The orthopaedic workshops that sell our parts keep asking for a complete above-knee leg for heavy, active people: suction socket, electronically controlled knee, foot, shin cover and charger. Wearers weigh up to 150 kg, and it has to pass ISO 10328 at that weight. Start with a right leg for our reference wearer. You have the scan of his limb, though every later socket will be a different shape. His knee centre is 485 mm above the floor and his shoe is 270 mm long inside. Plan on 1,500 legs a year.

The knee must resist 150 N m of bending on stairs and while he sits down. It must bend at least 120 degrees, and it can't fold under him if the power fails. I want 120 hours on a charge and 3.7 kg for everything, charger included. Rain and splashes are normal, bathing isn't. To go under trousers, knee and shin may take up 120 mm front to back and 100 mm across. Fitters must be able to use their usual modular parts: four-sided pyramids held by M8 set screws, 30 mm thigh tube, 34 mm shin tube, M36 x 1.5 at the socket. They need 6 degrees of tilt each way at ankle, knee and socket, and 15 mm of extra length without cutting anything.

Keep factory cost under 2,800 euros, because the workshop adds its fitting hours on top. We have lathes, mills, grinders, printers, a laser and press brake, ovens and vacuum forming. Around us there are foundries, forges, moulders, laminators, spring makers, sheet metal and tube shops, platers, rubber cutters and a board assembler.

# The design

**What the wearer does to the leg**

Three load cases follow from 150 kg, or 1,470 N.
- Stairs and sitting down: 150 N m bends the knee.
- Toe-off: the full weight stands on the ball of the foot, 128 mm ahead of the shin. That is 1,470 × 0.128 = 188 N m at the ankle.
- Heel strike: the full weight lands about 45 mm behind the shin.

**1. Brake the knee, don't drive it**

The hip can swing the leg, so the knee mainly has to absorb energy. A motor giving 150 N m at 1 rad/s needs 150 W, and would empty a 7.4 Wh cell in three minutes. A hydraulic damper needs current only to turn its valves.

**2. One cylinder behind the knee**

The rod eye sits 29 mm behind and 4 mm above the knee axis. The cylinder rocks on two pins 165 mm below the axis. At 60 degrees the lever is 19.7 mm, so 150 N m puts 7.6 kN in the rod. On a 24 mm bore (452 mm²) that is 168 bar; a 20 mm bore would need 242 bar. A relief valve opens at 180 bar, which caps the rod at 8.1 kN. The 3 mm barrel wall then sees 18 × 24 / (2 × 3) = 72 MPa, easy for 7075 aluminium.

The price is a lever that fades to nothing near 95 degrees. That leaves a seated wearer's knee free, but braking falls off before he reaches the chair.

The rod displaces 78.5 mm² × 34.6 mm = 2.7 ml of oil. A spring-loaded 20 mm piston under the cylinder takes it up in 8.6 mm of its 18 mm travel.

**3. Valves that keep their setting without current**

Bending and straightening each have a rotary spool and a gear motor. A single valve would have to turn at every reversal of the knee, and 90 degrees takes 0.1 s.

At 170 bar, oil on the end of a 7 mm spool pushes with 38.5 mm² × 17 MPa = 650 N. On a plain washer of 3.25 mm mean radius, at a friction of 0.1, that takes 0.21 N m, and the motor peaks at 0.06. A small thrust ball bearing, at 0.002, brings it to about 0.004 N m, against 0.025 rated. If the supply breaks, a capacitor on the servo board holds 0.2 J and shuts the bending valve, which takes 0.03 J.

**4. A frame that is also the housing**

The frame carries knee bearings, damper, battery and boards, and clamps the shin tube. Milling it means starting from a 92 × 74 × 308 mm billet, about 6 kg, and cutting most of it away. A carbon shell would be lighter, but needs hand work and bonded inserts on every leg. Cost decides for a gravity die casting in A356, heat-treated, with 3.2 mm walls, 2 degrees of draft and one sand core.

The head turns on a hollow 16 mm axle in two sealed needle bearings. Half of 8.1 kN, 7.3 mm from the hub's end to the middle of a bearing, gives 30 N m on 341 mm³, or 88 MPa.

**5. Fitting with standard joints**

Three pyramids on domes of 20 mm radius tilt 7 degrees each way and lock with four M8 screws each. The pyramids are hardened 420 stainless. The two thigh adapters are titanium, to save mass. At toe-off the load passes 135 mm ahead of them, so the lower one's tube sees 198 N m on 1,360 mm³, or 146 MPa. The 34 mm shin tube stands 60 mm deep in the frame's neck and may be drawn out to 40 mm.

**6. Sensing without a cable across the knee**

All electronics ride on the shin and on the cylinder in it. A magnet in the axle's end faces a sensor under the outer pivot cap. Gauges on the frame's side walls read the knee moment. Gauges in a 2 mm waist under the tube read load and ankle moment, because there one wall carries everything.

**7. Steel springs in the foot**

Carbon leaves are lighter, but each pair has to be laid up and cured. Steel serves the cost target. The toe spring is one forged leaf, 6 mm thick at the ankle and 3 mm at the tip. At the adapter's nose it sees 1,470 N × 102 mm = 150 N m on 288 mm³, about 520 MPa.

The heel is a 3 × 42 mm bent leaf round a foam block. Alone, the leaf would see 1,470 × 70 / 63 = 1,630 MPa and take a set, so the foam must carry most of the load: we count on three quarters, to be proved on aged foam before release.

**8. A socket for one person**

Each limb differs, so a moulding tool for sockets makes no sense. Sheet is vacuum-formed over the limb's model: 4 mm polypropylene outside, soft polyethylene inside. Polypropylene bonds poorly, so no glue holds the anchor. The anchor's flange lies between the outer socket and a 4.5 mm inner cup, which is welded in. Six M4 screws and a plate over the cup's floor clamp it.

**9. Rain, trousers and shoe**

One slit TPU cover closes round knee and shin. Gaskets close the pivot caps, a rubber disc closes the neck over the tube, and two holes drain the frame. The main board lies under a lid set in silicone.

**Making, at 1,500 a year**
- Bar and billet: pyramids, adapters, knee head and damper parts are turned or milled. Rod, axle, pins and spools are also ground.
- Frame: cast with stock on its bosses, then bored in line for bearings and pins.
- Toe spring: forged, with 5 degrees of draft on its edges. Heel spring: laser-cut and pressed.
- Mouldings: cover, foot shell, caps, board carrier and servo case.
- Flat seals and padding: die-cut from sheet.

**Bought parts**

Needle and thrust bearings, PTFE-lined bushes, seals, 64:1 gear motors, a 2 Ah lithium pack, gauges, charger and standard screws.

**Cables**
- The ten-wire servo lead has slack below the lower pivot, because the cylinder rocks through about 18 degrees. It is tied at both ends of that loop.
- The tube's lead has a plug, and its spare length is stowed in the tube.

**Assembly and service**
1. Build the piston, gland and eye on the rod. Close the cylinder, add the spools and servo unit, and fill under vacuum.
2. Put bearings, stops, gauges, battery and boards into the frame.
3. Lower the damper in and screw in its two pins from outside. Add the head, axle and eye pin.
4. Bolt up the foot springs and stretch the shell over them. Join foot, tube and knee.
5. Build the socket, align the leg, then close the cover round it.

The servo plug is reached through a 30 mm window under the charging receiver. An M4 screw through the base vent holds the accumulator piston back for topping up.

**Check against the brief**

The model doesn't yet have the change that must come before release: it still has the rod eye, lower pivot, cylinder, accumulator, knee head and frame described above.
- 150 kg and ISO 10328: to be tested. The sums above cover the wearer's weight; the standard's higher test loads and spring fatigue are open and must be worked out first. Full weight on the toe also puts 188 N m / 26 mm = 7.2 kN on the extension stop, 18 MPa on its pad. That is sized for 6.8 MPa, so it must grow or be shown to bear the load without setting.
- 150 N m: met up to 63 degrees, missed beyond. About 77 N m is left at 80 degrees and none at 95. He could drop onto the chair, so before release the rod eye and lower pivot must move until the lever stays above 150 N m / 7.6 kN = 19.7 mm, clear of the relief valve's opening, all the way down to the seat. That takes a longer stroke and a higher eye, so cylinder, accumulator, knee head and frame have to be worked out anew, still within 120 mm front to back.
- Bend of 120 degrees: met, 135.
- No folding at power loss: to be tested up to 63 degrees, missed beyond. There even a shut valve can't hold 150 N m, so this too needs the new damper geometry.
- 120 hours: to be tested. 2,000 mAh / 16 mA gives 125 hours, with little left for an ageing cell: beyond 4% loss it falls short, so we need a larger cell or a lower draw.
- 3.7 kg: missed. The pieces add up to an estimated 4.1 kg, and the charger adds 0.14 kg. Steel springs and the polypropylene socket are the main trade-offs. Question to the buyer before release: may it all weigh 4.24 kg, plus what the longer damper adds, or should we work out carbon leaves and a laminated socket, at a higher cost? Whether these save the missing 0.54 kg must still be checked.
- Knee centre: met, 485 mm above the sole.
- Space under trousers: met, about 106 × 86 mm of 120 × 100.
- Shoe: met, the foot is 264 mm long, the shoe 270 inside.
- Tilt and extra length: met, 7 degrees and 20 mm against 6 and 15.
- Modular interfaces: met, with four-sided pyramids and M8 screws, 30 and 34 mm tubes, and M36 × 1.5.
- Rain: to be tested. The frame is open behind the knee and its charging window has no gasket, so some water gets in and has to drain. The battery lies in its way, so the pack's terminals and protection circuit must be sealed in silicone before it goes into the frame; the model doesn't have that yet.
- 2,800 euros: not costed. Suppliers' quotes and our own hours must be added up before release. The cast frame, steel springs and formed sockets serve it.
- Also open: the foundry must confirm that the frame's thick bosses feed soundly.

design.py (build123d, millimetres) builds the pieces and their assembly, and ends with product, the parts list, where each made piece names the folder of its shop programs. Its other words: bodies: what moves as one, the first standing still; joins: how the copies of a body hold; joints: a tree, each at 0 in the pose drawn; after: joints that move first; holds_by: the pair that keeps a setting, or hand, or load; lifts_off: kept on by its weight, or free to be pulled out; flexible: thin and springy; stops: copies that meet at the end of a range; loops: pins that close a linkage; springs: their two ends; order: each copy with the way it comes from, and how far; show: about six seconds of the product at work; stands: false if it is held, hung or bolted down; beside: lies by the product; carries: the load of its use; yearly: how many are made in a year; spec: the ratings, loads, sizes and flows of such a product; drives: what moves each axis; harnesses: wires and cables with their ends, holds and runs, cut to length. Part 1 of 4:

FILE: design.py
"""Right above-knee prosthesis: suction socket, adapters, microprocessor knee with a two-valve hydraulic damper, sensor tube, spring foot and shin cover.
The toes point to -x, the inner side is -y, and the shin tube stands on the z axis."""
from functools import cache
from itertools import accumulate
from math import acos, asin, atan2, copysign, cos, dist, hypot, radians, sin, sqrt, tan

from build123d import *


# ---- Skeleton
KNEE_Z, KNEE_RANGE = 485, 135
THIGH_X = 7  # the adapters stand behind the knee axis
EYE_X, EYE_Z = 29, 4  # rod eye, from the knee axis
DAMPER_LENGTH, DAMPER_LEAN = 170, 7.5
PIVOT_X = EYE_X - DAMPER_LENGTH * sin(radians(DAMPER_LEAN))
PIVOT_Z = KNEE_Z + EYE_Z - DAMPER_LENGTH * cos(radians(DAMPER_LEAN))

# ---- Socket. Rows: z, front, rear, inner side, outer side
SOCKET_ROWS = [(608, -21, 38, -30, 30), (611, -30, 43, -37, 35), (618, -43, 46, -45, 40), (632, -59, 51, -55, 44), (655, -74, 59, -65, 49), (685, -83, 71, -73, 51),
               (720, -84, 88, -80, 51), (760, -78, 110, -86, 51), (800, -69, 136, -93, 51), (850, -58, 162, -101, 50), (942, -38, 190, -115, 48)]
SOCKET_FULLNESS, SOCKET_FLOOR = 2.2, SOCKET_ROWS[0][0]
SOCKET_LEAN = (5, 16)  # the limb's axis, inward and backward
# Brim: angle from the rear toward the outer side, height of the hard rim, height of the soft rim, how far the soft rim rolls out
BRIM = [(0, 810, 829, 3), (30, 814, 828, 2), (60, 820, 836, 1), (75, 836, 862, 1), (90, 852, 895, 1), (112, 862, 912, 1), (135, 860, 898, 1), (155, 852, 874, 1), (180, 842, 853, 2),
        (210, 826, 834, 4), (240, 809, 825, 7), (270, 780, 799, 9), (295, 757, 774, 10), (312, 751, 771, 10), (330, 760, 788, 9), (345, 787, 816, 6), (360, 810, 829, 3)]
BRIM_ROLL_HEIGHT, RIM_BAND, RIM_SEAM = 18, (-14, 5), 45
OUTER_WALL, INNER_WALL, SOCKET_GAP, INNER_FLOOR = 4, 2.4, 0.3, 628.7
CUP_Z, CUP_WALL, CUP_PLAY, CUP_RUN_OUT = (620, 692), 4.5, 0.05, 45  # the hard socket's second layer
VALVE_AT, VALVE_TURN, VALVE_DIP, VALVE_SITE_R = (-23, -59, 655), -7, 20, 27
PAD_Z, PAD_SIZE, PAD_THICK = 762, (52, 46), 2  # grip pad on the socket's back

# ---- Cover. Rows: z, front, rear, half width, x of the crease, its angle, fullness in front and behind
COVER_ROWS = [(100, -31, 32, 31, 3, 0, 2.2, 2.2), (150, -31, 33, 31.5, 4, 0, 2.2, 2.2), (200, -31, 34, 32.5, 5, 0, 2.3, 2.2), (250, -32, 36, 35, 8, 2, 2.4, 2.3), (290, -34, 41, 38, 12, 4, 2.6, 2.5),
              (315, -36, 46, 40, 14, 6, 2.8, 2.7), (340, -37, 53, 42, 17, 8, 2.9, 2.9), (368, -39, 57, 43, 18, 10, 3, 3), (390, -40, 60, 43, 14, 12, 3, 3), (410, -40, 62, 43, 6, 13, 3, 3),
              (426, -41, 63, 43, -1, 15, 3, 3), (440, -43, 63, 43, -4, 17, 3, 3), (452, -45, 63, 43, -1, 19, 3, 3), (464, -47, 63, 43, 8, 23, 3.1, 3), (476, -48, 63, 43, 18, 30, 3.3, 3),
              (488, -48, 63, 43, 20, 33, 3.4, 3), (499, -48, 62, 43, 14, 28, 3.4, 3), (506, -46, 60, 41, 4, 17, 3.3, 3), (516, -41, 56, 35, -4, 12, 3.2, 3)]
COVER_BOTTOM, COVER_TOP, COVER_WALL = 103, 511, 2.6
COVER_EDGE = [(27, COVER_TOP, 26), (27, 478, 20), (11.5, 447, 34), (66, 363)]  # side view of the rear opening: x, z and radius of each corner
COVER_RIBS, COVER_RIB_Z, COVER_RIB_THICK, COVER_RIB_GRIP = (60, 120, 180, 240, 300), (213, 246, 275), 1.8, 0.2  # upright ribs that grip the frame's neck and stand on its clamp
COMB_X, COMB_Z, COMB_CELLS, COMB_PITCH, COMB_WEB = -38.4, 484, (5, 4), 9, 1.6  # honeycomb kneeling pad
COMB_SIZE, COMB_HOOK = (45, 46), (3.4, 24, 2.5)  # its hook hangs the cover on the frame's front edge
SLIT_WIDTH, DIMPLE_D, DIMPLE_Y, CAP_CATCH = 1.2, 4, 42.2, 3.5
STRIP_HALF, LAP, BARB, BARB_THICK, SNAP_PLAY = 11, 2, 0.6, 1.2, 0.15  # closure strip down the back
STRIP_SPINE, STRIP_HOOKS = 1.5, [(7, z) for z in (116, 152, 188, 224)]  # y and z of the hooks that tie the cover's edges together
WINDOW_Z, WINDOW_SIZE, WINDOW_R, WINDOW_RIM = 293, (46, 74), 14, 2.5  # charging window
CLIP_Z, CLIP_SIZE, CLIP_HOOK_Y, CLIP_HOOK, CLIP_PROUD = 356, (44, 13), 16, (2.4, 8), 0.6

# ---- Foot shell. Rows: x, inner side, outer side, sole, top, height of the widest line, fullness above and below
FOOT_ROWS = [(-178, -24, 2, 16, 24, 20, 2, 2), (-174, -33, 16, 10, 30, 20, 2.4, 2.8), (-162, -40, 33, 7, 34, 19, 2.8, 3.4), (-145, -43, 42, 4, 38, 19, 2.8, 3.6), (-131, -44, 45, 1, 41, 18, 2.5, 3.6),
             (-115, -44, 45, 0, 50, 19, 2.2, 3.6), (-94, -42, 44, 1, 63, 22, 2.1, 3.3), (-74, -39, 42, 5, 77, 27, 2.1, 3), (-54, -36, 40, 10, 94, 32, 2.2, 2.8), (-30, -35, 38, 12, 116, 34, 2.6, 2.8),
             (0, -35, 36, 10, 128, 34, 3, 3), (25, -34, 35, 8, 124, 32, 3, 3), (42, -31, 31, 8, 111, 30, 2.8, 3), (53, -26, 26, 9, 93, 29, 2.5, 2.8), (60, -21, 21, 12, 71, 28, 2.3, 2.5),
             (65, -15, 15, 16, 51, 28, 2.1, 2.2), (68, -9, 9, 20, 39, 28, 2, 2), (69, -4, 4, 24, 33, 28, 2, 2)]
FOOT_TOP, FOOT_WALL = 93, 2.2
HEEL_SEAM, HEEL_SEAM_SIZE = [(-45, 46), (12, 77), (59, 40)], (0.9, 0.4)  # an arc on each side of the heel: x and z; width and depth
ARCH_X, ARCH_REACH, ARCH_RISE = -42, 62, 11  # the hollow under the inner side
TOES = [(-195, -27, 14, 8, 32), (-193, -5, 10, 9, 29), (-188, 11, 9, 9, 27), (-181, 24, 8.5, 8, 25), (-170, 34, 8, 7, 23)]  # tip, y, half width, underside, top
TOE_ROWS = [(0, 0.3, 0), (2, 0.6, 0), (6, 0.87, 0), (13, 1, 0), (22, 0.97, 3), (31, 0.97, 6), (42, 0.9, 6), (54, 0.55, 3)]  # from the tip: distance, share of the full size, rise of the knuckle
TOENAIL = (7, 0.6, 17)  # a flat on each toe: distance from the tip, depth and slope

# ---- Common sizes
LEAD, RELIEF, DRAFT, LID_BOSS_D, GLUE_GAP = 0.5, 1.6, 2, 8.4, 0.1  # lead-in chamfer, thread relief, draft and screw bosses of mouldings, play of bonded seams
QUARTERS = (0, 90, 180, 270)
UP, DOWN, BACK, FORE, OUTWARD, INWARD = (0, 0, 1), (0, 0, -1), (1, 0, 0), (-1, 0, 0), (0, 1, 0), (0, -1, 0)
M2_5, M3, M4, M5, M6, M8 = (2.5, 0.45), (3, 0.5), (4, 0.7), (5, 0.8), (6, 1), (8, 1.25)
GROOVE_DEPTH, GROOVE_WIDTH = 1.6, 2.6  # for O-rings of 2 mm cord

# ---- Prosthetic pyramid and four-screw receiver (modular standard); z = 0 is the pyramid's root
PYRAMID_NECK, PYRAMID_HEIGHT, PYRAMID_TAPER, PYRAMID_R, PYRAMID_ROOT = 11.5, 10, 14, 9.5, 1.5
DOME_R, DOME_EDGE, SEAT_EDGE, RECEIVER_BORE, ALIGNMENT = 20, 16.5, 14.5, 25, 7
DOME_DEPTH = sqrt(DOME_R ** 2 - PYRAMID_R ** 2)
RECEIVER_RIM = sqrt(DOME_R ** 2 - SEAT_EDGE ** 2) - DOME_DEPTH
SET_SCREW, SET_SCREW_Z = M8, 5.5
FOOT_PYRAMID_Z, KNEE_PYRAMID_Z, SOCKET_PYRAMID_Z = 102, 516, 588

# ---- Thigh adapters (30 mm tube standard) and socket anchor (M36 x 1.5)
THIGH_TUBE_D, ADAPTER_D, TUBE_ADAPTER_STEP, TUBE_ADAPTER_TOP, TUBE_ADAPTER_SEAM = 30, 36, 11, 58, (0.8, 0.3)
CLAMP_ADAPTER_END, CLAMP_SLIT, CLAMP_PLAY = 34, 2, 0.04
CLAMP_ADAPTER_STOP = SOCKET_PYRAMID_Z - KNEE_PYRAMID_Z - TUBE_ADAPTER_TOP
LUG_Z, LUG_REACH, LUG_HALF, LUG_SCREW_X, LUG_SPOT = (19.5, 30.5), 26.5, 8, 21, 2
ANCHOR_THREAD, ANCHOR_Z, ANCHOR_D, ANCHOR_TURN = (36, 1.5), 600, 45, 15
ANCHOR_HEIGHT, ANCHOR_NECK = CUP_Z[0] - ANCHOR_Z, SOCKET_FLOOR + OUTER_WALL - ANCHOR_Z
ANCHOR_LUG_Y, ANCHOR_LUG_D, ANCHOR_LUG_HALF, ANCHOR_LUG_ROUND, ANCHOR_SCREW_SEAT = -24.5, 11, 18, 5, 12
DISH_X, DISH_D, DISH_CUT = -3, 74, -17  # the flange between the socket's two layers
ANCHOR_PLATE, ANCHOR_PLATE_PLAY, ANCHOR_PLATE_HOLE, ANCHOR_SCREW_R = 4, 0.5, 26, 25.5
ANCHOR_SCREWS = [(ANCHOR_SCREW_R * cos(radians(turn)), ANCHOR_SCREW_R * sin(radians(turn))) for turn in range(-25, 206, 46)]
ANCHOR = Pos(THIGH_X, 0, ANCHOR_Z) * Rot(0, 0, ANCHOR_TURN)
THREADED_PYRAMID_END, THREADED_PYRAMID_HOLLOW = -24, (30, 15)
KEYHOLE_PLAY, KEYHOLE_REACH, KEYHOLE_ARCH = 0.5, 40, 17

# ---- Suction valve
VALVE_D, VALVE_PROUD, VALVE_FLANGE, VALVE_THREAD = 45, 1.5, (50, 2), (33, 1.5)
VALVE_DEPTH = OUTER_WALL + CUP_WALL + SOCKET_GAP + INNER_WALL + 0.1
VALVE_END = -VALVE_DEPTH - VALVE_FLANGE[1]
VALVE_HOLE = VALVE_D + 0.2
PLUG_D, PLUG_TOP, PLUG_SEAL_BORE, PLUG_SEAL_DEPTH, PLUG_DISH, PLUG_VENT = 40, 5, 34.1, 2.6, (22, 2), 2  # its rim is knurled for the fingers
POPPET_ROOM, POPPET_INSERT, POPPET_INLET, POPPET_DISC = 14, (18, 2), 5, (12, 1.5)
POPPET_SPRING = dict(wire=0.4, outer=9, active_coils=4, free_length=13.5, fitted_length=-VALVE_END - POPPET_INSERT[1] - POPPET_DISC[1])

# They suit a wearer of 1470 N: under that load the toe gives 10 mm at 540 MPa, and the heel 8 mm at 450 MPa; twice the load leaves no set
KEEL_TOP, SPRING_Z, SPRING_REAR, HEEL_WIDTH, FOOT_BOLT_X, FOOT_BOLT_Y = 83.5, 77.5, 46, 42, 21, (-10, 10)  # SPRING_Z is the face between toe and heel spring
TOE_REAR, TOE_TIP, TOE_WIDTHS, TOE_CORNERS, FORGE_DRAFT = 32, -150, (46, 54), (8, 13), 5  # widths and corners of its plan on top, at the rear and over the tip
# The toe spring's lower and upper face from the side: their corners, and the radii of the two bends. It thins from 6 to 3 as the moment falls
TOE_FACES = [([(TOE_REAR, SPRING_Z), (-41, SPRING_Z), (-112, 1.5), (TOE_TIP, 9.5)], (32, 41)), ([(TOE_REAR, KEEL_TOP), (-43.5, KEEL_TOP), (-113, 5), (TOE_TIP, 12.5)], (38, 38))]
TOE_TAPER = (KEEL_TOP - TOE_FACES[1][0][-1][1]) * tan(radians(FORGE_DRAFT))  # what the draft takes off each side at the tip
# The heel's leaf: thickness, then straight lengths in turn with bends (angle, inner radius)
HEEL_LEAF, HEEL_TIP, HEEL_CORNER, HEEL_KEY_HOLE = (3, 46, (90, 23), 4.2, (82, 23), 60.5), 56, 12, 7.5
HEEL = Pos(SPRING_REAR, 0, SPRING_Z) * Rot(0, 180, 0)
FOOT_PLATE, FOOT_PLATE_CORNER, FOOT_NOSE_R, FOOT_POCKET, FOOT_WASHER = (58, 34, 7), 7, 3, (22, 10), (16, 8.4, 1.6)
WEDGE_ENDS, WEDGE_CHANNEL = [(3, SPRING_REAR, 40, 5), (-1, 53, HEEL_WIDTH, HEEL_CORNER)], (17, 11)  # front, rear, width and corner of its top and its sole; the channel for the bolts' heads
# Seats in the shell: where the bed under a spring's end begins and ends, and the height of the cheeks beside it; then where the ribs over its tip begin and end, and their height
TOE_SEAT, HEEL_SEAT, SEAT_RIB, SEAT_RIB_Y = ((-152, -112), 18, (-158, -142), 19), ((32, 58), 24, (53, 70), 24), 4, 10
FOOT_CAP_X, FOOT_CAP_SIZE, FOOT_CAP_THICK, FOOT_CAP_LAP, FOOT_CAP_HOLE = -3, (86, 58), 2, 3, 48

# ---- Sensor tube (34 mm standard), its receiver, clamp and cuff
TUBE_D, TUBE_BORE, TUBE_Z, TUBE_TICKS, TICK_DEPTH = 34, 30, (132, 257), range(10, 125, 5), (0.2, 0.08)  # the ticks are long and short in turn
TUBE_RECEIVER_D, TUBE_RECEIVER_HEIGHT, TUBE_SPIGOT, TUBE_GLUE_GAP = 40, 9.5, 40, 0.1
# 188 N m at the ankle give 170 MPa in the spigot and the neck. The ball seat runs out to TUBE_SEAT_EDGE, which leaves 3.8 of rim under the set screws
TUBE_RECEIVER_BORE, TUBE_SEAT_EDGE, SPIGOT_ROOT = 26, 16, 1.5
TUBE_SEAT = 70  # the tube stands 60 deep in it, and may be set from 40 to 70
GAUGE_NECK_D, GAUGE_NECK_R, TUBE_GAUGE_Z, TUBE_GAUGE_SIZE = 30, 4, 119, (1, 8, 8)  # the gauges lie in a waist under the tube's end, where one wall carries all the load
GAUGE_NECK_Z = (TUBE_GAUGE_Z - FOOT_PYRAMID_Z, TUBE_GAUGE_Z + TUBE_GAUGE_SIZE[2] - FOOT_PYRAMID_Z)
NECK_D, NECK_SLIT, NECK_SLIT_TOP, TUBE_CLAMP_D, TUBE_CLAMP_HEIGHT, TUBE_CLAMP_SCREW_X, TUBE_CLAMP_REACH = 39, 3, 232, 45, 16, 24.5, 30
CUFF_Z, CUFF_D, CUFF_COLLAR_D, CUFF_POCKET = (100, 150), 56, 59, (48, TUBE_Z[0])

# It sees 100 MPa at the damper's full force, so it leaves the foundry solution-treated and aged (T6, yield 190 MPa); that is part of the casting step
# Rows: z, front, rear, half width, x of the widest line, fullness in front and behind
FRAME_ROWS = [(191, -21.5, 21.5, 21.5, 0, 2, 2), (248, -21.5, 21.5, 21.5, 0, 2, 2), (264, -23, 25, 24, 1, 2.1, 2.1), (281, -27, 31, 29, 5, 2.4, 2.4), (298, -30.5, 37, 31, 9, 2.9, 2.8),
              (320, -32.5, 43.5, 33, 12, 3.1, 3.1), (345, -33.5, 50, 37, 14, 3, 3), (372, -35, 53, 37, 13, 3.1, 2.8), (400, -36, 55, 36.5, 6, 3.2, 2.4),
              (430, -37, 56, 33.5, 0, 3.6, 2.4), (460, -38, 56, 31.5, 0, 4.2, 3), (512, -38, 56, 31.5, 0, 4, 3)]
FRAME_BOTTOM, FRAME_TOP, FRAME_WALL, FRAME_DRAFT, FRAME_FLOOR, NECK_CORE = 197, 505, 3.2, 2, 270, 31
FRAME_EDGE = [(20, FRAME_TOP, 20), (20, 478, 15), (6, 446, 34), (48, 379)]
CHEEK_Y, CHEEK_D, TRUNNION_Y, TRUNNION_BOSS_D, CAST_STOCK = (21, 33), 37, (21, 35), 24, 1
TRUNNION_SKIRT = (23, 50)  # from this y on, a cone of this angle spreads each boss into the wall
SIDE_FLAT_Y, RIB_HALF, RIB_ENDS = 33, 4, (-30, 40)
LEDGE_X, LEDGE_Z, STOP_X, STOP_Z, STOP_SIZE, STOP_CORNER = -18.6, 3, -26, 1, (11, 36), 2  # the extension stop lies in a pocket of the ledge; from the knee axis
SLIT_ENDS, SLIT_END_D = [(y, NECK_SLIT_TOP + 4) for y in (-6, 6)], 5  # the neck's slit forks at its top
DRAIN_D, NECK_SEAL, NECK_SEAL_HOLE = 4, (38, 2), (-9, 3)  # the seal keeps rain out of the tube, and the drains let it out of the frame
CHARGER_AT, CHARGER_DIP = (35.5, 0, 291), 19
RECEIVER_D, RECEIVER_EAR_D, RECEIVER_SCREW_Y, RECEIVER_HEIGHT, RECEIVER_WALL = 36, 10.5, 20, 4.6, 1.4
SERVICE_WINDOW_D, GATE_Z, GATE_FLAT = 30, 352, (16, 0.4)  # the servo unit's plug is reached through the window under the receiver
RECEIVER_SCREWS = [(0, -RECEIVER_SCREW_Y), (0, RECEIVER_SCREW_Y)]
COIL, COIL_MAGNET, RECEIVER_MARKS = (30, 12, 2), (10, 3), (27, 4, 0.3)

# ---- Knee head and axle, from the knee axis
HEAD_R, HEAD_HALF, HEAD_TOP, HEAD_TOP_X, NOSE_X, NOSE_Z, HEAD_FILLET = 15, 18, 20, (-11, 24.5), -31.5, (5, 10), 3.2
HUB_D, HUB_HALF, LUG_R, FORK_HALF, FORK_X, FORK_TOP = 28, 18.7, 11.5, 8, 18, 17.5
BUMPER_Z, BUMPER_THICK, BUMPER_WIDTH = (-30, -17), 4, 31
BUMPER_X = EYE_X * cos(radians(KNEE_RANGE)) + EYE_Z * sin(radians(KNEE_RANGE)) - LUG_R  # where the lugs arrive at full flexion
KNEE_FLANGE, KNEE_FLANGE_CORNER, KNEE_PILOT, KNEE_PILOT_PLAY, COUNTERSINK_D = (35, 2 * HEAD_HALF, 4), 5, (18, 3), 0.12, 12.5
KNEE_SCREWS = [(x * (KNEE_FLANGE[0] / 2 - KNEE_FLANGE_CORNER), y * (HEAD_HALF - KNEE_FLANGE_CORNER)) for x in (-1, 1) for y in (-1, 1)]  # M4, class 10.9; 150 N m pulls 2.5 kN on each of a pair
KNEE_PYRAMID_SEAT, KNEE_PYRAMID_HOLLOW = KNEE_Z + HEAD_TOP - KNEE_PYRAMID_Z, (14, 8)
AXLE_D, AXLE_BORE, AXLE_HALF, AXLE_SCREW_ANGLE, AXLE_FLAT = 16, 10, 31.5, -45, (7.5, 8)
AXLE_PLAY, AXLE_CHROME = 0.01, 0.01  # h6 over its hard chrome
NEEDLE_D, NEEDLE_WIDTH, NEEDLE_SEAT, THRUST_PLAY = 22, 14, 21.97, 0.05  # HK 1614-RS, its seal toward the head, in a seat of R6 for light alloy; the thrust washers are picked to suit the cheeks
ANGLE_MAGNET, ANGLE_MAGNET_Y, HOLDER_SPIGOT, HOLDER_FLANGE = (6, 2.5), 30.8, 4, (13, 1)  # an aluminium holder keeps the magnet 2 from the axle's steel: 52 mT at the sensor
CAP_HEIGHT, CAP_WALL, CAP_LOBE, CAP_LOBE_D, CAP_LOBE_TURN, CAP_SCREW_R, ANGLE_WAY_D = 5, 1.2, 23, 13, 30, 14, 8.5
GASKET_THICK, GASKET_FITTED, GASKET_HOLE = 0.5, 0.4, 20
LEAD_BUSH_BORE, LEAD_BUSH_LENGTH, LEAD_BUSH_FLANGE = 6.5, 5.5, (10, 0.8)
CAP_SCREWS = [(-CAP_SCREW_R, 0), (CAP_SCREW_R, 0)]
AXLE_SCREW = Rot(0, AXLE_SCREW_ANGLE, 0)
PIN_D, PIN_PLAY, PIN_BORE, PIN_FLAT, BUSH_D, BUSH_PRESS, BUSH_LENGTH, BUSH_CHAMFER = 10, 0.03, 5, (4.5, 7), 12, 0.05, 8, 0.4

# ---- Damper but for the rod and the block's top. z runs from the lower pivot up the rod, x to the rear
BORE, ROD_D, ROD_PLAY, ROD_THREAD, ROD_STUD = 24, 10, 0.05, (8, 1), 10
BARREL_R, BLOCK_HALF, BLOCK_X, BLOCK_Z, BLOCK_CORNER, BLOCK_CHAMFER, CYLINDER_TOP, BORE_FLOOR = 15, 19, (10, 26), (31, 105), 3, (4, 6), 112, 46
GLAND_THREAD, GLAND_STUD, GLAND_BOTTOM, GLAND_FLANGE, GLAND_SEAL_Z, ROD_SEAL_Z, GLAND_PINS = (26, 1), 6, 97.5, (29, 3), 100.2, 108.5, (10.5, 3, 2.5)
PISTON_Z, PISTON_PLAY, PISTON_SEAL_Z, GUIDE_RING_Z, PISTON_PINS = (84.5, 94.5), 0.08, 91.6, 87.3, (7, 3, 3)
# Piston and rod run on PTFE, clear of the metal. A glide ring seals each, and an O-ring behind it presses it on
METAL_GAP, GUIDE_RING, GLIDE_RING, GLIDE_GROOVE, WIPER = 0.15, (1.5, 2.5), (0.95, 2.1), (2.45, 2.2), (16, 3)
EYE_R, EYE_HALF, EYE_NECK = 10, 7.8, (13, 19)
BASE_THREAD, BASE_STUD, BASE_R, BASE_BOTTOM, BASE_FLOOR, BASE_LUG, BASE_SEAL, BASE_VENT = (22, 1), 10, 14, -36, -34.5, (18, 20, 9), (23, 2), 4.5
BASE_LUG_END, BASE_SEAL_Z, BASE_SEAL_ROOT, BASE_PILOT_PLAY = -11, 27.6, 20.6, 0.04  # the seal lies in a groove of the cylinder's stud; the pilot over it backs it and centres the washer
# The timing washer is picked from 0.95 to 1.45 thick, so that the base comes tight with its bushes square to the valve block. The seal is radial, and doesn't feel it
TIMING_WASHER = 1.2
BASE_TOP, BASE_THREAD_TOP, BASE_TAPPED = BLOCK_Z[0] - TIMING_WASHER, BASE_SEAL_Z - BASE_SEAL[1] / 2, BASE_STUD - TIMING_WASHER + 1.5
ACCUMULATOR_BORE, ACCUMULATOR_Z, ACCUMULATOR_NOSE, ACCUMULATOR_PILOT = 20, (8, 14), 5, 12
ACCUMULATOR_RANGE = (-13, 5)  # the rod's oil takes 8.6 of it, and the other 4.4 take 79 K of warming; 1.6 ml are in reserve. The spring keeps 4.3 to 7.9 bar on the oil: 34 to 62 N straighten the knee
FILLING_THREAD, FILLING_HOLE = M4, (8, 10)  # in the piston's tail: a screw through the vent holds it afloat against its spring while the damper is filled or topped up
ACCUMULATOR_SPRING = dict(wire=2.5, outer=18.5, active_coils=7.5, free_length=53, fitted_length=ACCUMULATOR_Z[0] - BASE_FLOOR)
TRUNNION_THREAD, TRUNNION_HEAD, TRUNNION_KEY, TRUNNION_SHOULDER = (14, 1), (18, 2), (6, 6), BASE_LUG[1] + 0.1
TRUNNION_RELIEF = (1, 0.3)
# Bending: lower chamber, flexion valve, return gallery, upper check valve, upper chamber. Straightening: upper chamber, extension valve, return gallery, lower check valve, lower chamber.
GALLERY_X, RETURN_X, SPOOL_Y, UPPER_PORT_Z, LOWER_PORT_Z, RETURN_Z, FEED_Z = 17, 18.2, 10, 95.5, 49, 60, 41
PLUG_LENGTH, PLUG_TAPPED, LINK_D = 4, 5.1, 6  # all plugs go in with anaerobic sealant
CHECK_BALL, CHECK_SEAT, CHECK_SCREW, CHECK_DEPTH, CHECK_FEED, GALLERY_DEPTH = 4, 3, 6, 15.4, 26.5, 48
OIL_WAY_D = M4[0] - M4[1]
SPOOL_BORES = [(-SPOOL_Y, RETURN_Z + 2), (SPOOL_Y, UPPER_PORT_Z + 2)]  # flexion valve, extension valve: y, upper end
CHECK_VALVES = [((RETURN_X, 0, BLOCK_Z[1]), DOWN), ((-BARREL_R, 0, FEED_Z), BACK)]
OIL_WAYS = [  # mouth, direction, depth; each mouth is plugged
    ((BLOCK_X[1], -SPOOL_Y, LOWER_PORT_Z), FORE, 23),  # lower chamber to the flexion valve
    ((GALLERY_X, -BLOCK_HALF, RETURN_Z), OUTWARD, BLOCK_HALF),  # flexion valve to the return gallery
    ((BLOCK_X[1], 0, UPPER_PORT_Z), FORE, 15),  # upper check valve to the upper chamber
    ((GALLERY_X, BLOCK_HALF, UPPER_PORT_Z), INWARD, BLOCK_HALF),  # upper chamber to the extension valve
    ((GALLERY_X, BLOCK_HALF, LOWER_PORT_Z), INWARD, BLOCK_HALF),  # extension valve to the return gallery
    ((BLOCK_X[1], 0, FEED_Z), FORE, 21),  # return gallery to the accumulator and the lower check valve
    ((GALLERY_X, -BLOCK_HALF, FEED_Z), OUTWARD, BLOCK_HALF - 1.5)]  # drain, which keeps the pressure off the flexion spool's seal
LINKS = [((-4, 0, BORE_FLOOR), DOWN, 2.2), ((6, 0, BLOCK_Z[0] - BASE_STUD), UP, FEED_Z - 1 - BLOCK_Z[0] + BASE_STUD)]  # from the lower chamber and from the accumulator
CHECK_SPRING = dict(wire=0.25, outer=4, active_coils=6, free_length=9, fitted_length=7)
# The relief valve lets the lower chamber out into the accumulator at 180 bar: 57 N on its seat
RELIEF_VALVE, RELIEF_DEPTH, RELIEF_SEAT, RELIEF_SCREW = (-5.5, 0, BLOCK_Z[0] - BASE_STUD), 15.5, 2, 5
RELIEF_SPRING = dict(wire=0.9, outer=4.7, active_coils=4, free_length=9.3, fitted_length=7.4)
# Each spool is ground to suit its finished bore. Shut, it leaks 0.13 ml/s at 150 N m, and the knee creeps by 0.6 degrees a second
SPOOL_D, SPOOL_PLAY, SPOOL_Z, SPOOL_REAMED, SPOOL_COLLAR, SPOOL_BORE, SPOOL_SEAL, SPOOL_SLOT = 7, 0.01, (23.6, 54), 25, (9, 1), (4.2, 6), (36, 4.36, 2), (1.6, 2.5)
SPOOL_WINDOW, SPOOL_GROOVES = (4, LOWER_PORT_Z + 1.3), [(FEED_Z, 1.6), (LOWER_PORT_Z - 1.7, 0.8)]  # size and z; z and width of the drain groove and the balancing groove
SPOOL_STUB, SPOOL_PILOT, SPOOL_SHOULDER, SPOOL_COLLAR_TOP = 5.95, 3.95, 27.4, BLOCK_Z[0] - 0.2
SPOOL_BEARING, PLATE_X, PLATE_Y, PLATE_Z, PLATE_POCKET = (9, 4, 4), (10, 22.7, 26), (12.8, 18.3), 21, 9.3  # thrust ball bearing F4-9M
PLATE_SCREWS, PLATE_DOWELS, DOWEL, DOWEL_FIT = [(x, y) for x in (13.1, 22.4) for y in (-16.2, 16.2)], [(17.5, -16.4), (17.5, 16.4)], (2, 8), 0.02
VALVE_MAGNET, MOTOR_D, MOTOR_LENGTH, MOTOR_SHAFT, MOTOR_PILOT = (9, 6, 2), 10, 24, 3, (5, 4)
CASE_X, CASE_HALF, CASE_BOTTOM, CASE_TOP, CASE_WALL, CASE_DECK, CASE_CORNERS, CASE_DRAFT = (9.1, 30.7), 20.2, 4, 32.2, 1.4, 2, (2.5, 5), 0.7
WELL_REAR, WELL_BOTTOM, WELL_WALL, SERVO_WINDOW, SERVO_COVER_PIN = 24, -6.6, 1.2, ((23.9, 28.9), (-7.4, 7.4)), (27.4, 16.9, 2)  # the servo cover: its well round the motors, the plug's window, and two pins
SERVO_BOARD, SERVO_BOARD_X, SERVO_BOARD_Z = (24, 26), 23.2, 17.5

# ---- Electronics
BOARD_THICK = 1
MAIN_BOARD, MAIN_BOARD_SCREWS = (32, 76), (-23, 23)
CARRIER_AT, CARRIER_LEAN, CARRIER_WIDTH, CARRIER_Y, CARRIER_WALL, CARRIER_POST, CARRIER_FOOT, CARRIER_SCREWS = (-26, 0, 339), 3, 33.5, (-39, 45), 1.5, 3.5, 1.5, (-6, 32)
CARRIER_INSERT, CARRIER_SCREW_Z = (4, 4), -6
INSERT_TOP = CARRIER_INSERT[1] - CARRIER_FOOT
BOARD_LID_Z, BOARD_LID_WALL, SADDLE = (2, 10.2), 1, (38, 9.5, 6.5, 16)  # the cylinder swings into a saddle of the lid: y and z of a point on its floor, its slope and radius
UPPER_SOCKETS, LEAD_NOTCH = {"J1": 11, "J3": 2.8, "J6": -4.2, "J7": -11.2}, (3, 3.2)  # x of the sockets inside the lid; width of each lead's notch, and its height over the board
LOWER_SOCKETS = {"J2": (-6.8, 14.6, 4.6), "J4": (5.7, 5.8, 3.3), "J5": (12.6, 3.8, 3.3)}  # those that open downward: x, and width and height of the notch that the plug fills
BEEPER_AT, SOUND_PORT, SOUND_VENT = (9.7, 14.5), 4, (8, 0.3)  # a water-repellent mesh covers the port in the lid over the beeper
TIE_BAR, TIE_BAR_X = (4, 15, 2), LOWER_SOCKETS["J2"][0]  # the servo lead is tied to it
VIBRATOR, VIBRATOR_AT, BATTERY, BATTERY_AT, PADDING, PADDING_Z = (10, 3), (8, 386), (34, 50, 10), (9, 371), (28, 30, 1.5), 378
KNEE_GAUGE, KNEE_GAUGE_AT = (10, 16, 0.8), (8, 353)  # one on each side wall, wired in parallel: the damper's pull adds up, and sideways bending cancels
TUBE_BOARD_D, ANGLE_BOARD_D, ANGLE_BOARD_TONGUE = 28, 19, 9

# ---- Charger
PUCK, PUCK_AT, MAINS_ADAPTER, MAINS_ADAPTER_AT = (42, 20), (-160, 85), (72, 42, 28), (35, 85)
PUCK_FACET, PUCK_LAMPS, HOUSING_SEAM, SLEEVE_RIBS = 14, range(140, 221, 20), 0.6, (3, 1.2, 0.8)  # slope of its top toward the cord; angles of its lamps; pitch, width and depth of the grooves in the cord's sleeves
CORD_LOOP_AT, CORD_LOOP_R = (-73, 170, 1.6), 55


# ---- Sculpted bodies
def blend(rows, at):
    """The row at this value of the first column, on curves that pass through the rows and never overshoot them."""
    k = max(0, min(sum(row[0] <= at for row in rows) - 1, len(rows) - 2))
    step = rows[k + 1][0] - rows[k][0]
    t = (at - rows[k][0]) / step

    def slope(j, column):
        p, q = ((rows[i + 1][column] - rows[i][column]) / (rows[i + 1][0] - rows[i][0]) for i in (max(j - 1, 0), min(j, len(rows) - 2)))
        return 2 * p * q / (p + q) if p * q > 0 else 0

    return [(1 + 2 * t) * (1 - t) ** 2 * rows[k][c] + t * t * (3 - 2 * t) * rows[k + 1][c] + step * t * (1 - t) * ((1 - t) * slope(k, c) - t * slope(k + 1, c)) for c in range(1, len(rows[0]))]


def steps(start, end, count):
    return [start + (end - start) * k / count for k in range(count + 1)]


def even(rows, count):
    """Rows at even steps along the outline."""
    run = [0, *accumulate(hypot(b[0] - a[0], max(abs(v - u) for u, v in zip(a[1:5], b[1:5]))) for a, b in zip(rows, rows[1:]))]
    return [blend([(s, *row) for s, row in zip(run, rows)], s) for s in steps(0, run[-1], count)]


def ease(t):
    t = max(0, min(t, 1))
    return t * t * (3 - 2 * t)


def oval(angle, fullness):
    """A point of the unit oval: fullness 2 is a circle, 4 nearly a square."""
    u, v = cos(radians(angle)), sin(radians(angle))
    size = (abs(u) ** fullness + abs(v) ** fullness) ** (1 / fullness)
    return u / size, v / size


def inset(rings, wall, more=lambda point: 0):
    """Rings of points, moved a wall's thickness into their body, and further by more(point). The first and the last stay flat."""
    moved = []
    for j, ring in enumerate(rings):
        before, after = rings[max(j - 1, 0)], rings[min(j + 1, len(rings) - 1)]
        moved.append([p - (ring[(i + 1) % len(ring)] - ring[i - 1]).cross(after[i] - before[i]).normalized() * (wall + more(p)) for i, p in enumerate(ring)])
    for j in (0, -1):
        third = len(rings[j]) // 3
        square = (rings[j][third] - rings[j][0]).cross(rings[j][-third] - rings[j][0]).normalized()
        level = sum(p.dot(square) for p in moved[j]) / len(moved[j])
        moved[j] = [p + square * (level - p.dot(square)) for p in moved[j]]
    return moved


def skin(rings, creased=False):
    """A solid lofted through rings of points; if creased, with an edge through the first and the middle point of each."""
    def outline(ring):
        half = len(ring) // 2
        if creased:
            return Wire([Edge.make_spline(side, parameters=list(range(half + 1))) for side in (ring[:half + 1], ring[half:] + ring[:1])])
        return Wire([Edge.make_spline(ring, periodic=True, parameters=list(range(len(ring) + 1)))])

    return Solid.make_loft([outline(ring) for ring in rings])


def block(x, y, z):
    """A box between two values on each axis."""
    return Solid.make_box(*(abs(b - a) for a, b in (x, y, z)), Plane((min(x), min(y), min(z))))


def layer(z0, z1):
    return block((-300, 300), (-300, 300), (z0, z1))


def valve_plane():
    """The flattened site of the suction valve; z points out of the socket."""
    turn, dip = radians(VALVE_TURN), radians(VALVE_DIP)
    return Plane(VALVE_AT, x_dir=(cos(turn), sin(turn), 0), z_dir=(sin(turn) * cos(dip), -cos(turn) * cos(dip), -sin(dip)))


def socket_point(angle, z, rolled=False):
    """A point on the outside of the hard socket; if rolled, the wall turns outward over the hard rim."""
    x0, x1, y0, y1 = blend(SOCKET_ROWS, z)
    rim, _, roll = blend(BRIM, angle % 360)
    out = roll * ease((z - rim - 1) / BRIM_ROLL_HEIGHT) * rolled
    u, v = oval(angle, SOCKET_FULLNESS)
    point = Vector((x0 + x1) / 2 + u * ((x1 - x0) / 2 + out), (y0 + y1) / 2 + v * ((y1 - y0) / 2 + out), z)
    site = valve_plane()
    off = point - site.origin
    return point - site.z_dir * off.dot(site.z_dir) * ease(2 - off.length / VALVE_SITE_R)


@cache
def socket_body(wall=0.0, rolled=False):
    """The socket as a solid, less a wall. Its rings are level at the floor and follow the brim further up. The soft, rolled one steps in round the cup."""
    low = [row[0] for row in even(SOCKET_ROWS[:6], 12)]
    columns = []
    for angle in range(100, 460, 9):
        rim = blend(BRIM, angle % 360)[0]
        heights = [*low, *steps(low[-1], rim - 14, 6)[1:], *steps(rim - 6, rim + 24, 8), *steps(rim + 31, SOCKET_ROWS[-1][0], 6)]
        columns.append([socket_point(angle, z, rolled) for z in heights])
    return skin(inset([list(ring) for ring in zip(*columns)], wall, lambda point: rolled * CUP_WALL * ease(1 - (point.Z - CUP_Z[1]) / CUP_RUN_OUT)))


def limb_axis():
    return Vector(tan(radians(SOCKET_LEAN[1])), -tan(radians(SOCKET_LEAN[0])), 1).normalized()


def rim_point(angle, soft, out=0.0):
    """A point of the hard or the soft rim, moved out square to the limb."""
    z = blend(BRIM, angle % 360)[soft]
    point = socket_point(angle, z, soft)
    return point + (socket_point(angle + 1, z) - socket_point(angle - 1, z)).cross(limb_axis()).normalized() * out


def rim_cut(soft):
    """The band along which a socket is trimmed."""
    edges = [Edge.make_spline([rim_point(a, soft, out) for a in range(RIM_SEAM, RIM_SEAM + 360, 10)], periodic=True, parameters=list(range(37))) for out in RIM_BAND]
    return Face.make_surface_from_curves(*edges)


@cache
def cover_body(wall=0.0):
    """The shin cover as a solid, less a wall. A crease runs down each side, and the wall behind it leans in."""
    rings = []
    for z in [*range(100, 260, 20), *range(260, 400, 14), *range(400, 490, 9), *steps(490, COVER_ROWS[-1][0], 5)]:
        front, rear, half, crease, kink, full_front, full_rear = blend(COVER_ROWS, z)
        back = [(u * (rear - crease), v) for u, v in (oval(a, full_rear) for a in range(-90, 90, 12))]
        rings.append([*(Vector(crease + x, v * (half - x * tan(radians(kink))), z) for x, v in back),
                      *(Vector(crease + u * (crease - front), v * half, z) for u, v in (oval(a, full_front) for a in range(90, 270, 12)))])
    return skin(inset(rings, wall), creased=True)


def frame_point(angle, z):
    """A point on the outside of the knee frame. Front and back lean in from the parting at y = 0."""
    front, rear, half, widest, full_front, full_rear = blend(FRAME_ROWS, z)
    u, v = oval(angle, full_front if 90 < angle < 270 else full_rear)
    return Vector(widest + u * ((rear - widest if u > 0 else widest - front) - abs(v) * half * tan(radians(FRAME_DRAFT))), v * half, z)


@cache
def frame_body(wall=0.0):
    """The knee frame as a solid, less a wall."""
    rings = [[frame_point(angle, z) for angle in range(0, 360, 12)] for z in steps(FRAME_ROWS[0][0], FRAME_ROWS[-1][0], 26)]
    return skin(inset(rings, wall), creased=not wall)


def foot_rings(rows, count, pitch):
    rings = []
    for x, y0, y1, z0, z1, mid, above, below in even(rows, count):
        ovals = [oval(a, above if a % 360 < 180 else below) for a in range(270, 630, pitch)]
        rings.append([Vector(x, (y0 + y1) / 2 + u * (y1 - y0) / 2, mid + v * (z1 - mid if v > 0 else mid - z0)) for u, v in ovals])
    return rings


@cache
def foot_body(wall=0.0):
    """The foot with its five toes as a solid, less a wall. It runs on above the shell's rim."""
    toes = []
    for k, (tip, y, half, z0, z1) in enumerate(TOES):
        mid, wide, high = (z0 + z1) / 2, half - wall, (z1 - z0) / 2 - wall
        rows = [(tip + wall + s, y - f * wide, y + f * wide, mid - f * high, mid + f * high + rise * (1.4 if k else 0.6), mid, 2.3, 2.3) for s, f, rise in TOE_ROWS]
        toe, (along, deep, slope) = skin(foot_rings(rows, 16, 30)), TOENAIL
        nail = stud((tip + along, y, blend(rows, tip + along)[3] - deep), (-tan(radians(slope)), 0, 1), 2 * half, half)
        toes.append(toe if wall else toe - nail)
    rings = [[p + Vector(0, 0, ARCH_RISE * ease(1 - abs(p.X - ARCH_X) / ARCH_REACH) * ease(-p.Y / 36) * ease(1.2 - p.Z / 60)) for p in ring] for ring in foot_rings(FOOT_ROWS, 44, 12)]
    return skin(inset(rings[2:] if wall else rings, wall)).fuse(*toes)


# ---- Features, applied to the piece that is being built
def turned(*points, mode=Mode.ADD):
    """Revolves an outline of (radius, z) about z. A third number is the radius of an arc that leads to that point."""
    with BuildSketch(Plane.XZ) as outline:
        with BuildLine():
            for a, b in zip(points, points[1:] + points[:1]):
                RadiusArc(a[:2], b[:2], b[2]) if len(b) > 2 else Line(a[:2], b)
        make_face()
    revolve(outline.sketch, Axis.Z, mode=mode)


def stud(at, along, d, length, draft=0.0):
    """A round solid from a point; with draft it narrows toward its far end."""
    place = Plane(at, z_dir=along)
    return Solid.make_cone(d / 2, d / 2 - length * tan(radians(draft)), length, place) if draft else Solid.make_cylinder(d / 2, length, place)


def drilled(at, along, d, depth, point=0):
    """A hole, full size to its depth; it ends flat, or in a drill's point of this angle."""
    add(stud(at, along, d, depth), mode=Mode.SUBTRACT)
    if point:
        end = Vector(at) + Vector(along).normalized() * depth
        add(Solid.make_cone(d / 2, 0, d / 2 / tan(radians(point / 2)), Plane(end, z_dir=along)), mode=Mode.SUBTRACT)


def tapped(at, along, thread, thread_depth, depth, point=0):
    """A tapped hole; thread is (diameter, pitch)."""
    drilled(at, along, thread[0], thread_depth)
    drilled(at, along, thread[0] - thread[1], depth, point)


def led_in(at, along, d):
    """The lead-in chamfer at the mouth of a hole."""
    add(stud(at, along, d + 2 * LEAD, 2 * LEAD, 45), mode=Mode.SUBTRACT)


def countersunk(at, along, d, depth):
    """A clearance hole and seat for an ISO 10642 screw."""
    drilled(at, along, d + 0.4, depth)
    add(Solid.make_cone(1.12 * d + 2, 0, 1.12 * d + 2, Plane(Vector(at) - Vector(along) * 2, z_dir=along)), mode=Mode.SUBTRACT)


def groove(r, root, z, width):
    """The points of a groove centred on z, in an outline that runs upward."""
    return (r, z - width / 2), (root, z - width / 2), (root, z + width / 2), (r, z + width / 2)


def waist(r, root, low, high, radius):
    """The points of a waist with round ends, whose floor runs from low to high, in an outline that runs upward."""
    run = sqrt(radius ** 2 - (radius - r + root) ** 2)
    return (r, low - run), (root, low, radius), (root, high), (r, high + run, radius)


def threaded(thread, tip, shoulder, relief=RELIEF):
    """The points of an outside thread, from its chamfered tip to the relief at its shoulder."""
    r, way, root = thread[0] / 2, copysign(1, shoulder - tip), thread[0] / 2 - 0.7 * thread[1]
    return (root, tip), (r, tip + way * 0.7 * thread[1]), (r, shoulder - way * relief), (root, shoulder - way * relief), (root, shoulder)


def dome_z(r):
    return sqrt(DOME_R ** 2 - r ** 2) - DOME_DEPTH


def pyramid_outline():
    """The dome and the round blank of a pyramid, from the dome's edge up to the axis."""
    return (DOME_EDGE, dome_z(DOME_EDGE)), (PYRAMID_R, 0, -DOME_R), (PYRAMID_R, PYRAMID_HEIGHT - LEAD), (PYRAMID_R - LEAD, PYRAMID_HEIGHT), (0, PYRAMID_HEIGHT)


def pyramid_faces():
    """Cuts the four undercut faces of a pyramid."""
    neck, top = PYRAMID_NECK / 2, PYRAMID_NECK / 2 + PYRAMID_HEIGHT * tan(radians(PYRAMID_TAPER))
    with BuildSketch(Plane.XZ) as notch:
        Polygon((neck, 0), (DOME_R, 0), (DOME_R, PYRAMID_HEIGHT), (top, PYRAMID_HEIGHT), align=None)
        fillet(notch.vertices().sort_by_distance((neck, 0))[0], PYRAMID_ROOT)
    for turn in QUARTERS:
        extrude(notch.sketch.rotate(Axis.Z, turn), amount=DOME_R, both=True, mode=Mode.SUBTRACT)


def seat_outline(outer_d, edge=SEAT_EDGE):
    """The lower end of a pyramid receiver, from its bore over the ball seat to its outside."""
    return (RECEIVER_BORE / 2, dome_z(RECEIVER_BORE / 2)), (edge, dome_z(edge), DOME_R), (outer_d / 2 - LEAD, dome_z(edge)), (outer_d / 2, dome_z(edge) + LEAD)


def pyramid_screw(turn):
    """Where a set screw's tip meets the pyramid; z points out along the screw."""
    taper = radians(PYRAMID_TAPER)
    return Rot(0, 0, turn) * Pos(PYRAMID_NECK / 2 + SET_SCREW_Z * tan(taper), 0, SET_SCREW_Z) * Rot(0, 90 + PYRAMID_TAPER, 0)


def receiver_holes():
    for turn in QUARTERS:
        tip = Plane(pyramid_screw(turn))
        drilled(tip.origin, tip.z_dir, SET_SCREW[0], DOME_R)


# ---- Socket and thigh adapters
def keyhole():
    """The opening in the socket's floor: round the anchor, and arched over its lug."""
    with BuildSketch() as opening:
        Circle(ANCHOR_D / 2 + KEYHOLE_PLAY)
        with Locations((0, -KEYHOLE_REACH)):
            RectangleRounded(2 * ANCHOR_LUG_HALF + 4, KEYHOLE_REACH + KEYHOLE_ARCH, KEYHOLE_ARCH, align=(Align.CENTER, Align.MIN))
    return opening.sketch.moved(ANCHOR)


def round_floor(body, radius):
    return body.fillet(radius, body.faces().sort_by(Axis.Z)[0].edges())


def outer_socket_room():
    return socket_body(OUTER_WALL) & layer(SOCKET_FLOOR + OUTER_WALL, SOCKET_ROWS[-1][0])


def make_outer_socket():
    site = valve_plane()
    with BuildPart() as socket:
        add(round_floor(socket_body(), 1.5 * OUTER_WALL))
        add(outer_socket_room(), mode=Mode.SUBTRACT)
        split(bisect_by=rim_cut(False), keep=Keep.TOP)
        extrude(keyhole(), amount=INNER_FLOOR - ANCHOR_Z, mode=Mode.SUBTRACT)
        drilled(site.offset(5).origin, -site.z_dir, VALVE_HOLE, 20)
    return socket.part


def socket_cup_room():
    return socket_body(OUTER_WALL, True) & layer(CUP_Z[0] + CUP_WALL, SOCKET_ROWS[-1][0])


def make_socket_cup():
    """The inner of the two layers that bury the anchor. The limb's end stands in it, the anchor is bolted under it, and its rim is welded to the outer socket."""
    site = valve_plane()
    with BuildPart() as cup:
        add(round_floor(socket_body(OUTER_WALL + CUP_PLAY) & layer(*CUP_Z), CUP_WALL))
        add(socket_cup_room(), mode=Mode.SUBTRACT)
        drilled(site.offset(5).origin, -site.z_dir, VALVE_HOLE, 20)
        for x, y in ANCHOR_SCREWS:
            drilled((ANCHOR * Pos(x, y, ANCHOR_HEIGHT)).position, UP, M4[0] + 0.5, CUP_WALL)
    return cup.part


def anchor_plate_outline():
    floor = socket_cup_room().faces().sort_by(Axis.Z)[0].moved((ANCHOR * Pos(0, 0, ANCHOR_HEIGHT + CUP_WALL)).inverse())
    return Face(floor.outer_wire().offset_2d(-ANCHOR_PLATE_PLAY))

def make_anchor_plate():
    """It clamps the cup's floor to the anchor, and covers it from wall to wall, so that the hip's moment can't bend the floor up."""
    with BuildPart() as plate:
        extrude(anchor_plate_outline(), amount=ANCHOR_PLATE, dir=UP)
        drilled((0, 0, 0), UP, ANCHOR_PLATE_HOLE, ANCHOR_PLATE)
        for at in ANCHOR_SCREWS:
            countersunk((*at, ANCHOR_PLATE), DOWN, M4[0], ANCHOR_PLATE)
    return plate.part


def inner_socket_body(wall):
    return socket_body(OUTER_WALL + SOCKET_GAP + wall, True) & layer(INNER_FLOOR + wall, SOCKET_ROWS[-1][0])


def make_inner_socket():
    site = valve_plane()
    with BuildPart() as socket:
        add(round_floor(inner_socket_body(0), 1.5 * INNER_WALL))
        add(inner_socket_body(INNER_WALL), mode=Mode.SUBTRACT)
        split(bisect_by=rim_cut(True), keep=Keep.TOP)
        drilled(site.offset(5).origin, -site.z_dir, VALVE_HOLE, 20)
    return socket.part


def make_socket_pad():
    """A polypropylene-based elastomer (TPV), which is welded on with hot air."""
    with BuildPart() as pad:
        with BuildSketch(Plane.YZ):
            with Locations((0, PAD_Z)):
                RectangleRounded(*PAD_SIZE, 8)
        extrude(amount=SOCKET_ROWS[-1][2])
        add(socket_body(-PAD_THICK), mode=Mode.INTERSECT)
        add(socket_body(), mode=Mode.SUBTRACT)
    return pad.part


def make_valve_seat():
    r, flange, thread, mouth, seal = VALVE_D / 2, VALVE_FLANGE[0] / 2, VALVE_THREAD[0] / 2, PLUG_D / 2 + 0.25, PLUG_SEAL_BORE / 2
    with BuildPart() as seat:
        turned((thread, VALVE_END), (flange, VALVE_END), (flange, -VALVE_DEPTH), (r, -VALVE_DEPTH), (r, VALVE_PROUD - LEAD), (r - LEAD, VALVE_PROUD), (mouth, VALVE_PROUD),
               (mouth, 0), (seal + LEAD, 0), (seal, -LEAD), (seal, -PLUG_SEAL_DEPTH), (thread, -PLUG_SEAL_DEPTH))
    return seat.part


def make_valve_plug():
    """Its O-ring is stretched into the relief behind the thread, and comes out with it."""
    r, (dish, sunk), (insert, thick) = PLUG_D / 2, PLUG_DISH, POPPET_INSERT
    with BuildPart() as plug:
        turned((insert / 2, VALVE_END), *threaded(VALVE_THREAD, VALVE_END, 0, PLUG_SEAL_DEPTH), (r, 0), (r, PLUG_TOP - LEAD), (r - LEAD, PLUG_TOP), (dish / 2, PLUG_TOP), (dish / 2, PLUG_TOP - sunk),
               (PLUG_VENT / 2, PLUG_TOP - sunk), (PLUG_VENT / 2, 0), (POPPET_ROOM / 2, 0), (POPPET_ROOM / 2, VALVE_END + thick), (insert / 2, VALVE_END + thick))
    return plug.part


def make_ring(outer, inner, height):
    """A washer, disc, bush or the room of a coil spring, standing on z = 0."""
    with BuildPart() as ring:
        with BuildSketch():
            Circle(outer / 2)
            if inner:
                Circle(inner / 2, mode=Mode.SUBTRACT)
        extrude(amount=height)
    return ring.part


def make_coil_spring(wire, outer, fitted_length, **_):
    return make_ring(outer, outer - 2 * wire, fitted_length)


def make_valve_insert():
    r, thick = POPPET_INSERT[0] / 2 + 0.04, POPPET_INSERT[1]  # knurled, and pressed in
    with BuildPart() as insert:
        turned((POPPET_INLET / 2, 0), (r, 0), (r, thick - 0.3), (r - 0.3, thick), (POPPET_INLET / 2, thick))
    return insert.part


def make_valve_disc():
    return make_ring(POPPET_DISC[0], 0, POPPET_DISC[1])


def make_valve_spring():
    return make_coil_spring(**POPPET_SPRING)


def anchor_dish():
    """The bottom of the outer socket's hollow, which the anchor's flange fills."""
    return stud((DISH_X, 0, ANCHOR_NECK), UP, DISH_D, ANCHOR_HEIGHT - ANCHOR_NECK) & socket_body(OUTER_WALL + CUP_PLAY).moved(ANCHOR.inverse())


def anchor_plan(flange):
    """The anchor seen along its axis: the ring with its flange, or with its lug."""
    with BuildSketch() as plan:
        if flange:
            with Locations((DISH_X, 0)):
                Circle(DISH_D / 2)
            split(bisect_by=Plane((0, DISH_CUT, 0), z_dir=OUTWARD))
        else:
            with Locations((0, ANCHOR_LUG_Y - ANCHOR_LUG_D / 2)):
                Rectangle(2 * ANCHOR_LUG_HALF, -ANCHOR_LUG_Y, align=(Align.CENTER, Align.MIN))
        Circle(ANCHOR_D / 2)
        fillet([v for v in plan.vertices() if abs(hypot(v.X, v.Y) - ANCHOR_D / 2) < 0.01 and abs(v.Y) > 0.01], 3.2)
    return plan.sketch


def make_anchor():
    screw = (ANCHOR_LUG_HALF, ANCHOR_LUG_Y, ANCHOR_LUG_D / 2)
    with BuildPart() as anchor:
        add(anchor_dish())
        extrude(anchor_plan(True), amount=ANCHOR_HEIGHT, mode=Mode.INTERSECT)
        extrude(anchor_plan(False), amount=ANCHOR_NECK)
        fillet(anchor.edges().filter_by(Axis.X).group_by(Axis.Y)[0].sort_by(Axis.Z)[0], ANCHOR_LUG_ROUND)
        drilled((0, 0, 0), UP, ANCHOR_THREAD[0], ANCHOR_HEIGHT)
        add(block((-CLAMP_SLIT / 2, CLAMP_SLIT / 2), (-ANCHOR_D, 0), (0, ANCHOR_HEIGHT)), mode=Mode.SUBTRACT)
        drilled(screw, FORE, M5[0], 2 * ANCHOR_LUG_HALF)
        drilled(screw, FORE, 5.5, ANCHOR_LUG_HALF)
        drilled(screw, FORE, 9, ANCHOR_LUG_HALF - ANCHOR_SCREW_SEAT)
        for at in ANCHOR_SCREWS:
            drilled((*at, ANCHOR_HEIGHT), DOWN, M4[0], ANCHOR_HEIGHT - ANCHOR_NECK)
    return anchor.part


def make_threaded_pyramid():
    r, end, edge, (hollow, deep) = ANCHOR_THREAD[0] / 2, THREADED_PYRAMID_END, dome_z(DOME_EDGE), THREADED_PYRAMID_HOLLOW
    with BuildPart() as adapter:
        turned((0, end + deep), (hollow / 2, end + deep), (hollow / 2, end), (r - 1.2, end), (r, end + 1.2), (r, edge - (r - DOME_EDGE)), *pyramid_outline())
        pyramid_faces()
    return adapter.part


def clamp_plan(d, reach):
    """A clamp seen along its tube: a ring with a lug at the rear."""
    with BuildSketch() as plan:
        Circle(d / 2)
        with Locations((reach / 2, 0)):
            RectangleRounded(reach, 2 * LUG_HALF, 1)
        fillet([v for v in plan.vertices() if abs(hypot(v.X, v.Y) - d / 2) < 0.01 and abs(v.Y) > 0.01], 3.2)
    return plan.sketch


def clamp_screw_hole(x, z):
    """The M5 screw comes from the inner side and draws the slit shut."""
    drilled((x, 0, z), OUTWARD, M5[0], 20)
    drilled((x, 0, z), INWARD, 5.5, LUG_HALF)
    drilled((x, -LUG_HALF + LUG_SPOT, z), INWARD, 9, 20)


def make_clamp_adapter():
    r, tube, end = ADAPTER_D / 2, THIGH_TUBE_D / 2, CLAMP_ADAPTER_END
    with BuildPart() as adapter:
        extrude(clamp_plan(ADAPTER_D + 1, LUG_REACH).moved(Pos(0, 0, LUG_Z[0])), amount=LUG_Z[1] - LUG_Z[0])
        drilled((0, 0, 0), UP, THIGH_TUBE_D + 2, end)
        turned(*seat_outline(ADAPTER_D), (r, end - 1), (r - 1, end), (tube + LEAD, end), (tube, end - LEAD), (tube, CLAMP_ADAPTER_STOP), (RECEIVER_BORE / 2, CLAMP_ADAPTER_STOP))
        with BuildSketch(Plane.YZ):
            with Locations((0, end)):
                SlotOverall(2 * (end - CLAMP_ADAPTER_STOP - 1), CLAMP_SLIT, rotation=90)
        extrude(amount=LUG_REACH, mode=Mode.SUBTRACT)
        clamp_screw_hole(LUG_SCREW_X, sum(LUG_Z) / 2)
        receiver_holes()
    return adapter.part


def make_tube_adapter():
    r, tube, top, step, (seam, deep) = ADAPTER_D / 2, (THIGH_TUBE_D - CLAMP_PLAY) / 2, TUBE_ADAPTER_TOP, TUBE_ADAPTER_STEP, TUBE_ADAPTER_SEAM
    with BuildPart() as adapter:
        turned(*seat_outline(ADAPTER_D), (r, step - 2), (tube + 1, step + 1), (tube + deep, step + 1), *groove(tube + deep, tube, step + 2, seam), (tube + deep, step + 3), (tube, step + 4),
               (tube, top - 0.8), (tube - 0.8, top), (RECEIVER_BORE / 2, top))
        receiver_holes()
    return adapter.part


# ---- Knee head
def make_knee_pyramid():
    """Its pilot centres it on the head, and four screws hold it square to the knee axis."""
    seat, (length, width, thick), pilot, head = KNEE_PYRAMID_SEAT, KNEE_FLANGE, (KNEE_PILOT[0] - KNEE_PILOT_PLAY) / 2, 1.12 * M4[0]
    end, top = seat - KNEE_PILOT[1], seat + thick
    with BuildPart() as pyramid:
        with BuildSketch(Plane.XY.offset(seat)):
            RectangleRounded(length, width, KNEE_FLANGE_CORNER)
        extrude(amount=thick)
        turned((0, end), (pilot - LEAD, end), (pilot, end + LEAD), (pilot, top), (DOME_EDGE, top), *pyramid_outline())
        pyramid_faces()
        drilled((0, 0, end), UP, *KNEE_PYRAMID_HOLLOW)
        for at in KNEE_SCREWS:
            drilled((*at, 0), DOWN, COUNTERSINK_D, -top)
            drilled((*at, 0), DOWN, 2 * head, -top, 90)
            drilled((*at, top), DOWN, M4[0] + 0.3, thick)
    return pyramid.part


def head_profile():
    """The head from the side: hub, nose for the extension stop, seat of the pyramid, and rear lug."""
    slope = atan2(EYE_Z, EYE_X) + asin((HEAD_R - LUG_R) / hypot(EYE_X, EYE_Z))
    under = Vector(sin(slope), -cos(slope))
    eye, throat = Vector(EYE_X, EYE_Z), (-sqrt(HEAD_R ** 2 - NOSE_Z[0] ** 2), NOSE_Z[0])
    nape = (HEAD_TOP_X[1], EYE_Z + LUG_R)
    with BuildSketch() as profile:
        with BuildLine():
            Polyline(throat, (NOSE_X, NOSE_Z[0]), (NOSE_X, NOSE_Z[1]))
            RadiusArc((NOSE_X, NOSE_Z[1]), (HEAD_TOP_X[0], HEAD_TOP), 30)
            Polyline((HEAD_TOP_X[0], HEAD_TOP), (HEAD_TOP_X[1], HEAD_TOP), nape, (EYE_X, EYE_Z + LUG_R))
            ThreePointArc((EYE_X, EYE_Z + LUG_R), (EYE_X + LUG_R, EYE_Z), eye + under * LUG_R)
            Line(eye + under * LUG_R, under * HEAD_R)
            ThreePointArc(under * HEAD_R, (0, -HEAD_R), throat)
        make_face()
        fillet([v for v in profile.vertices() if min(dist((v.X, v.Y), p) for p in (throat, nape)) < 0.01], HEAD_FILLET)
    return profile.sketch
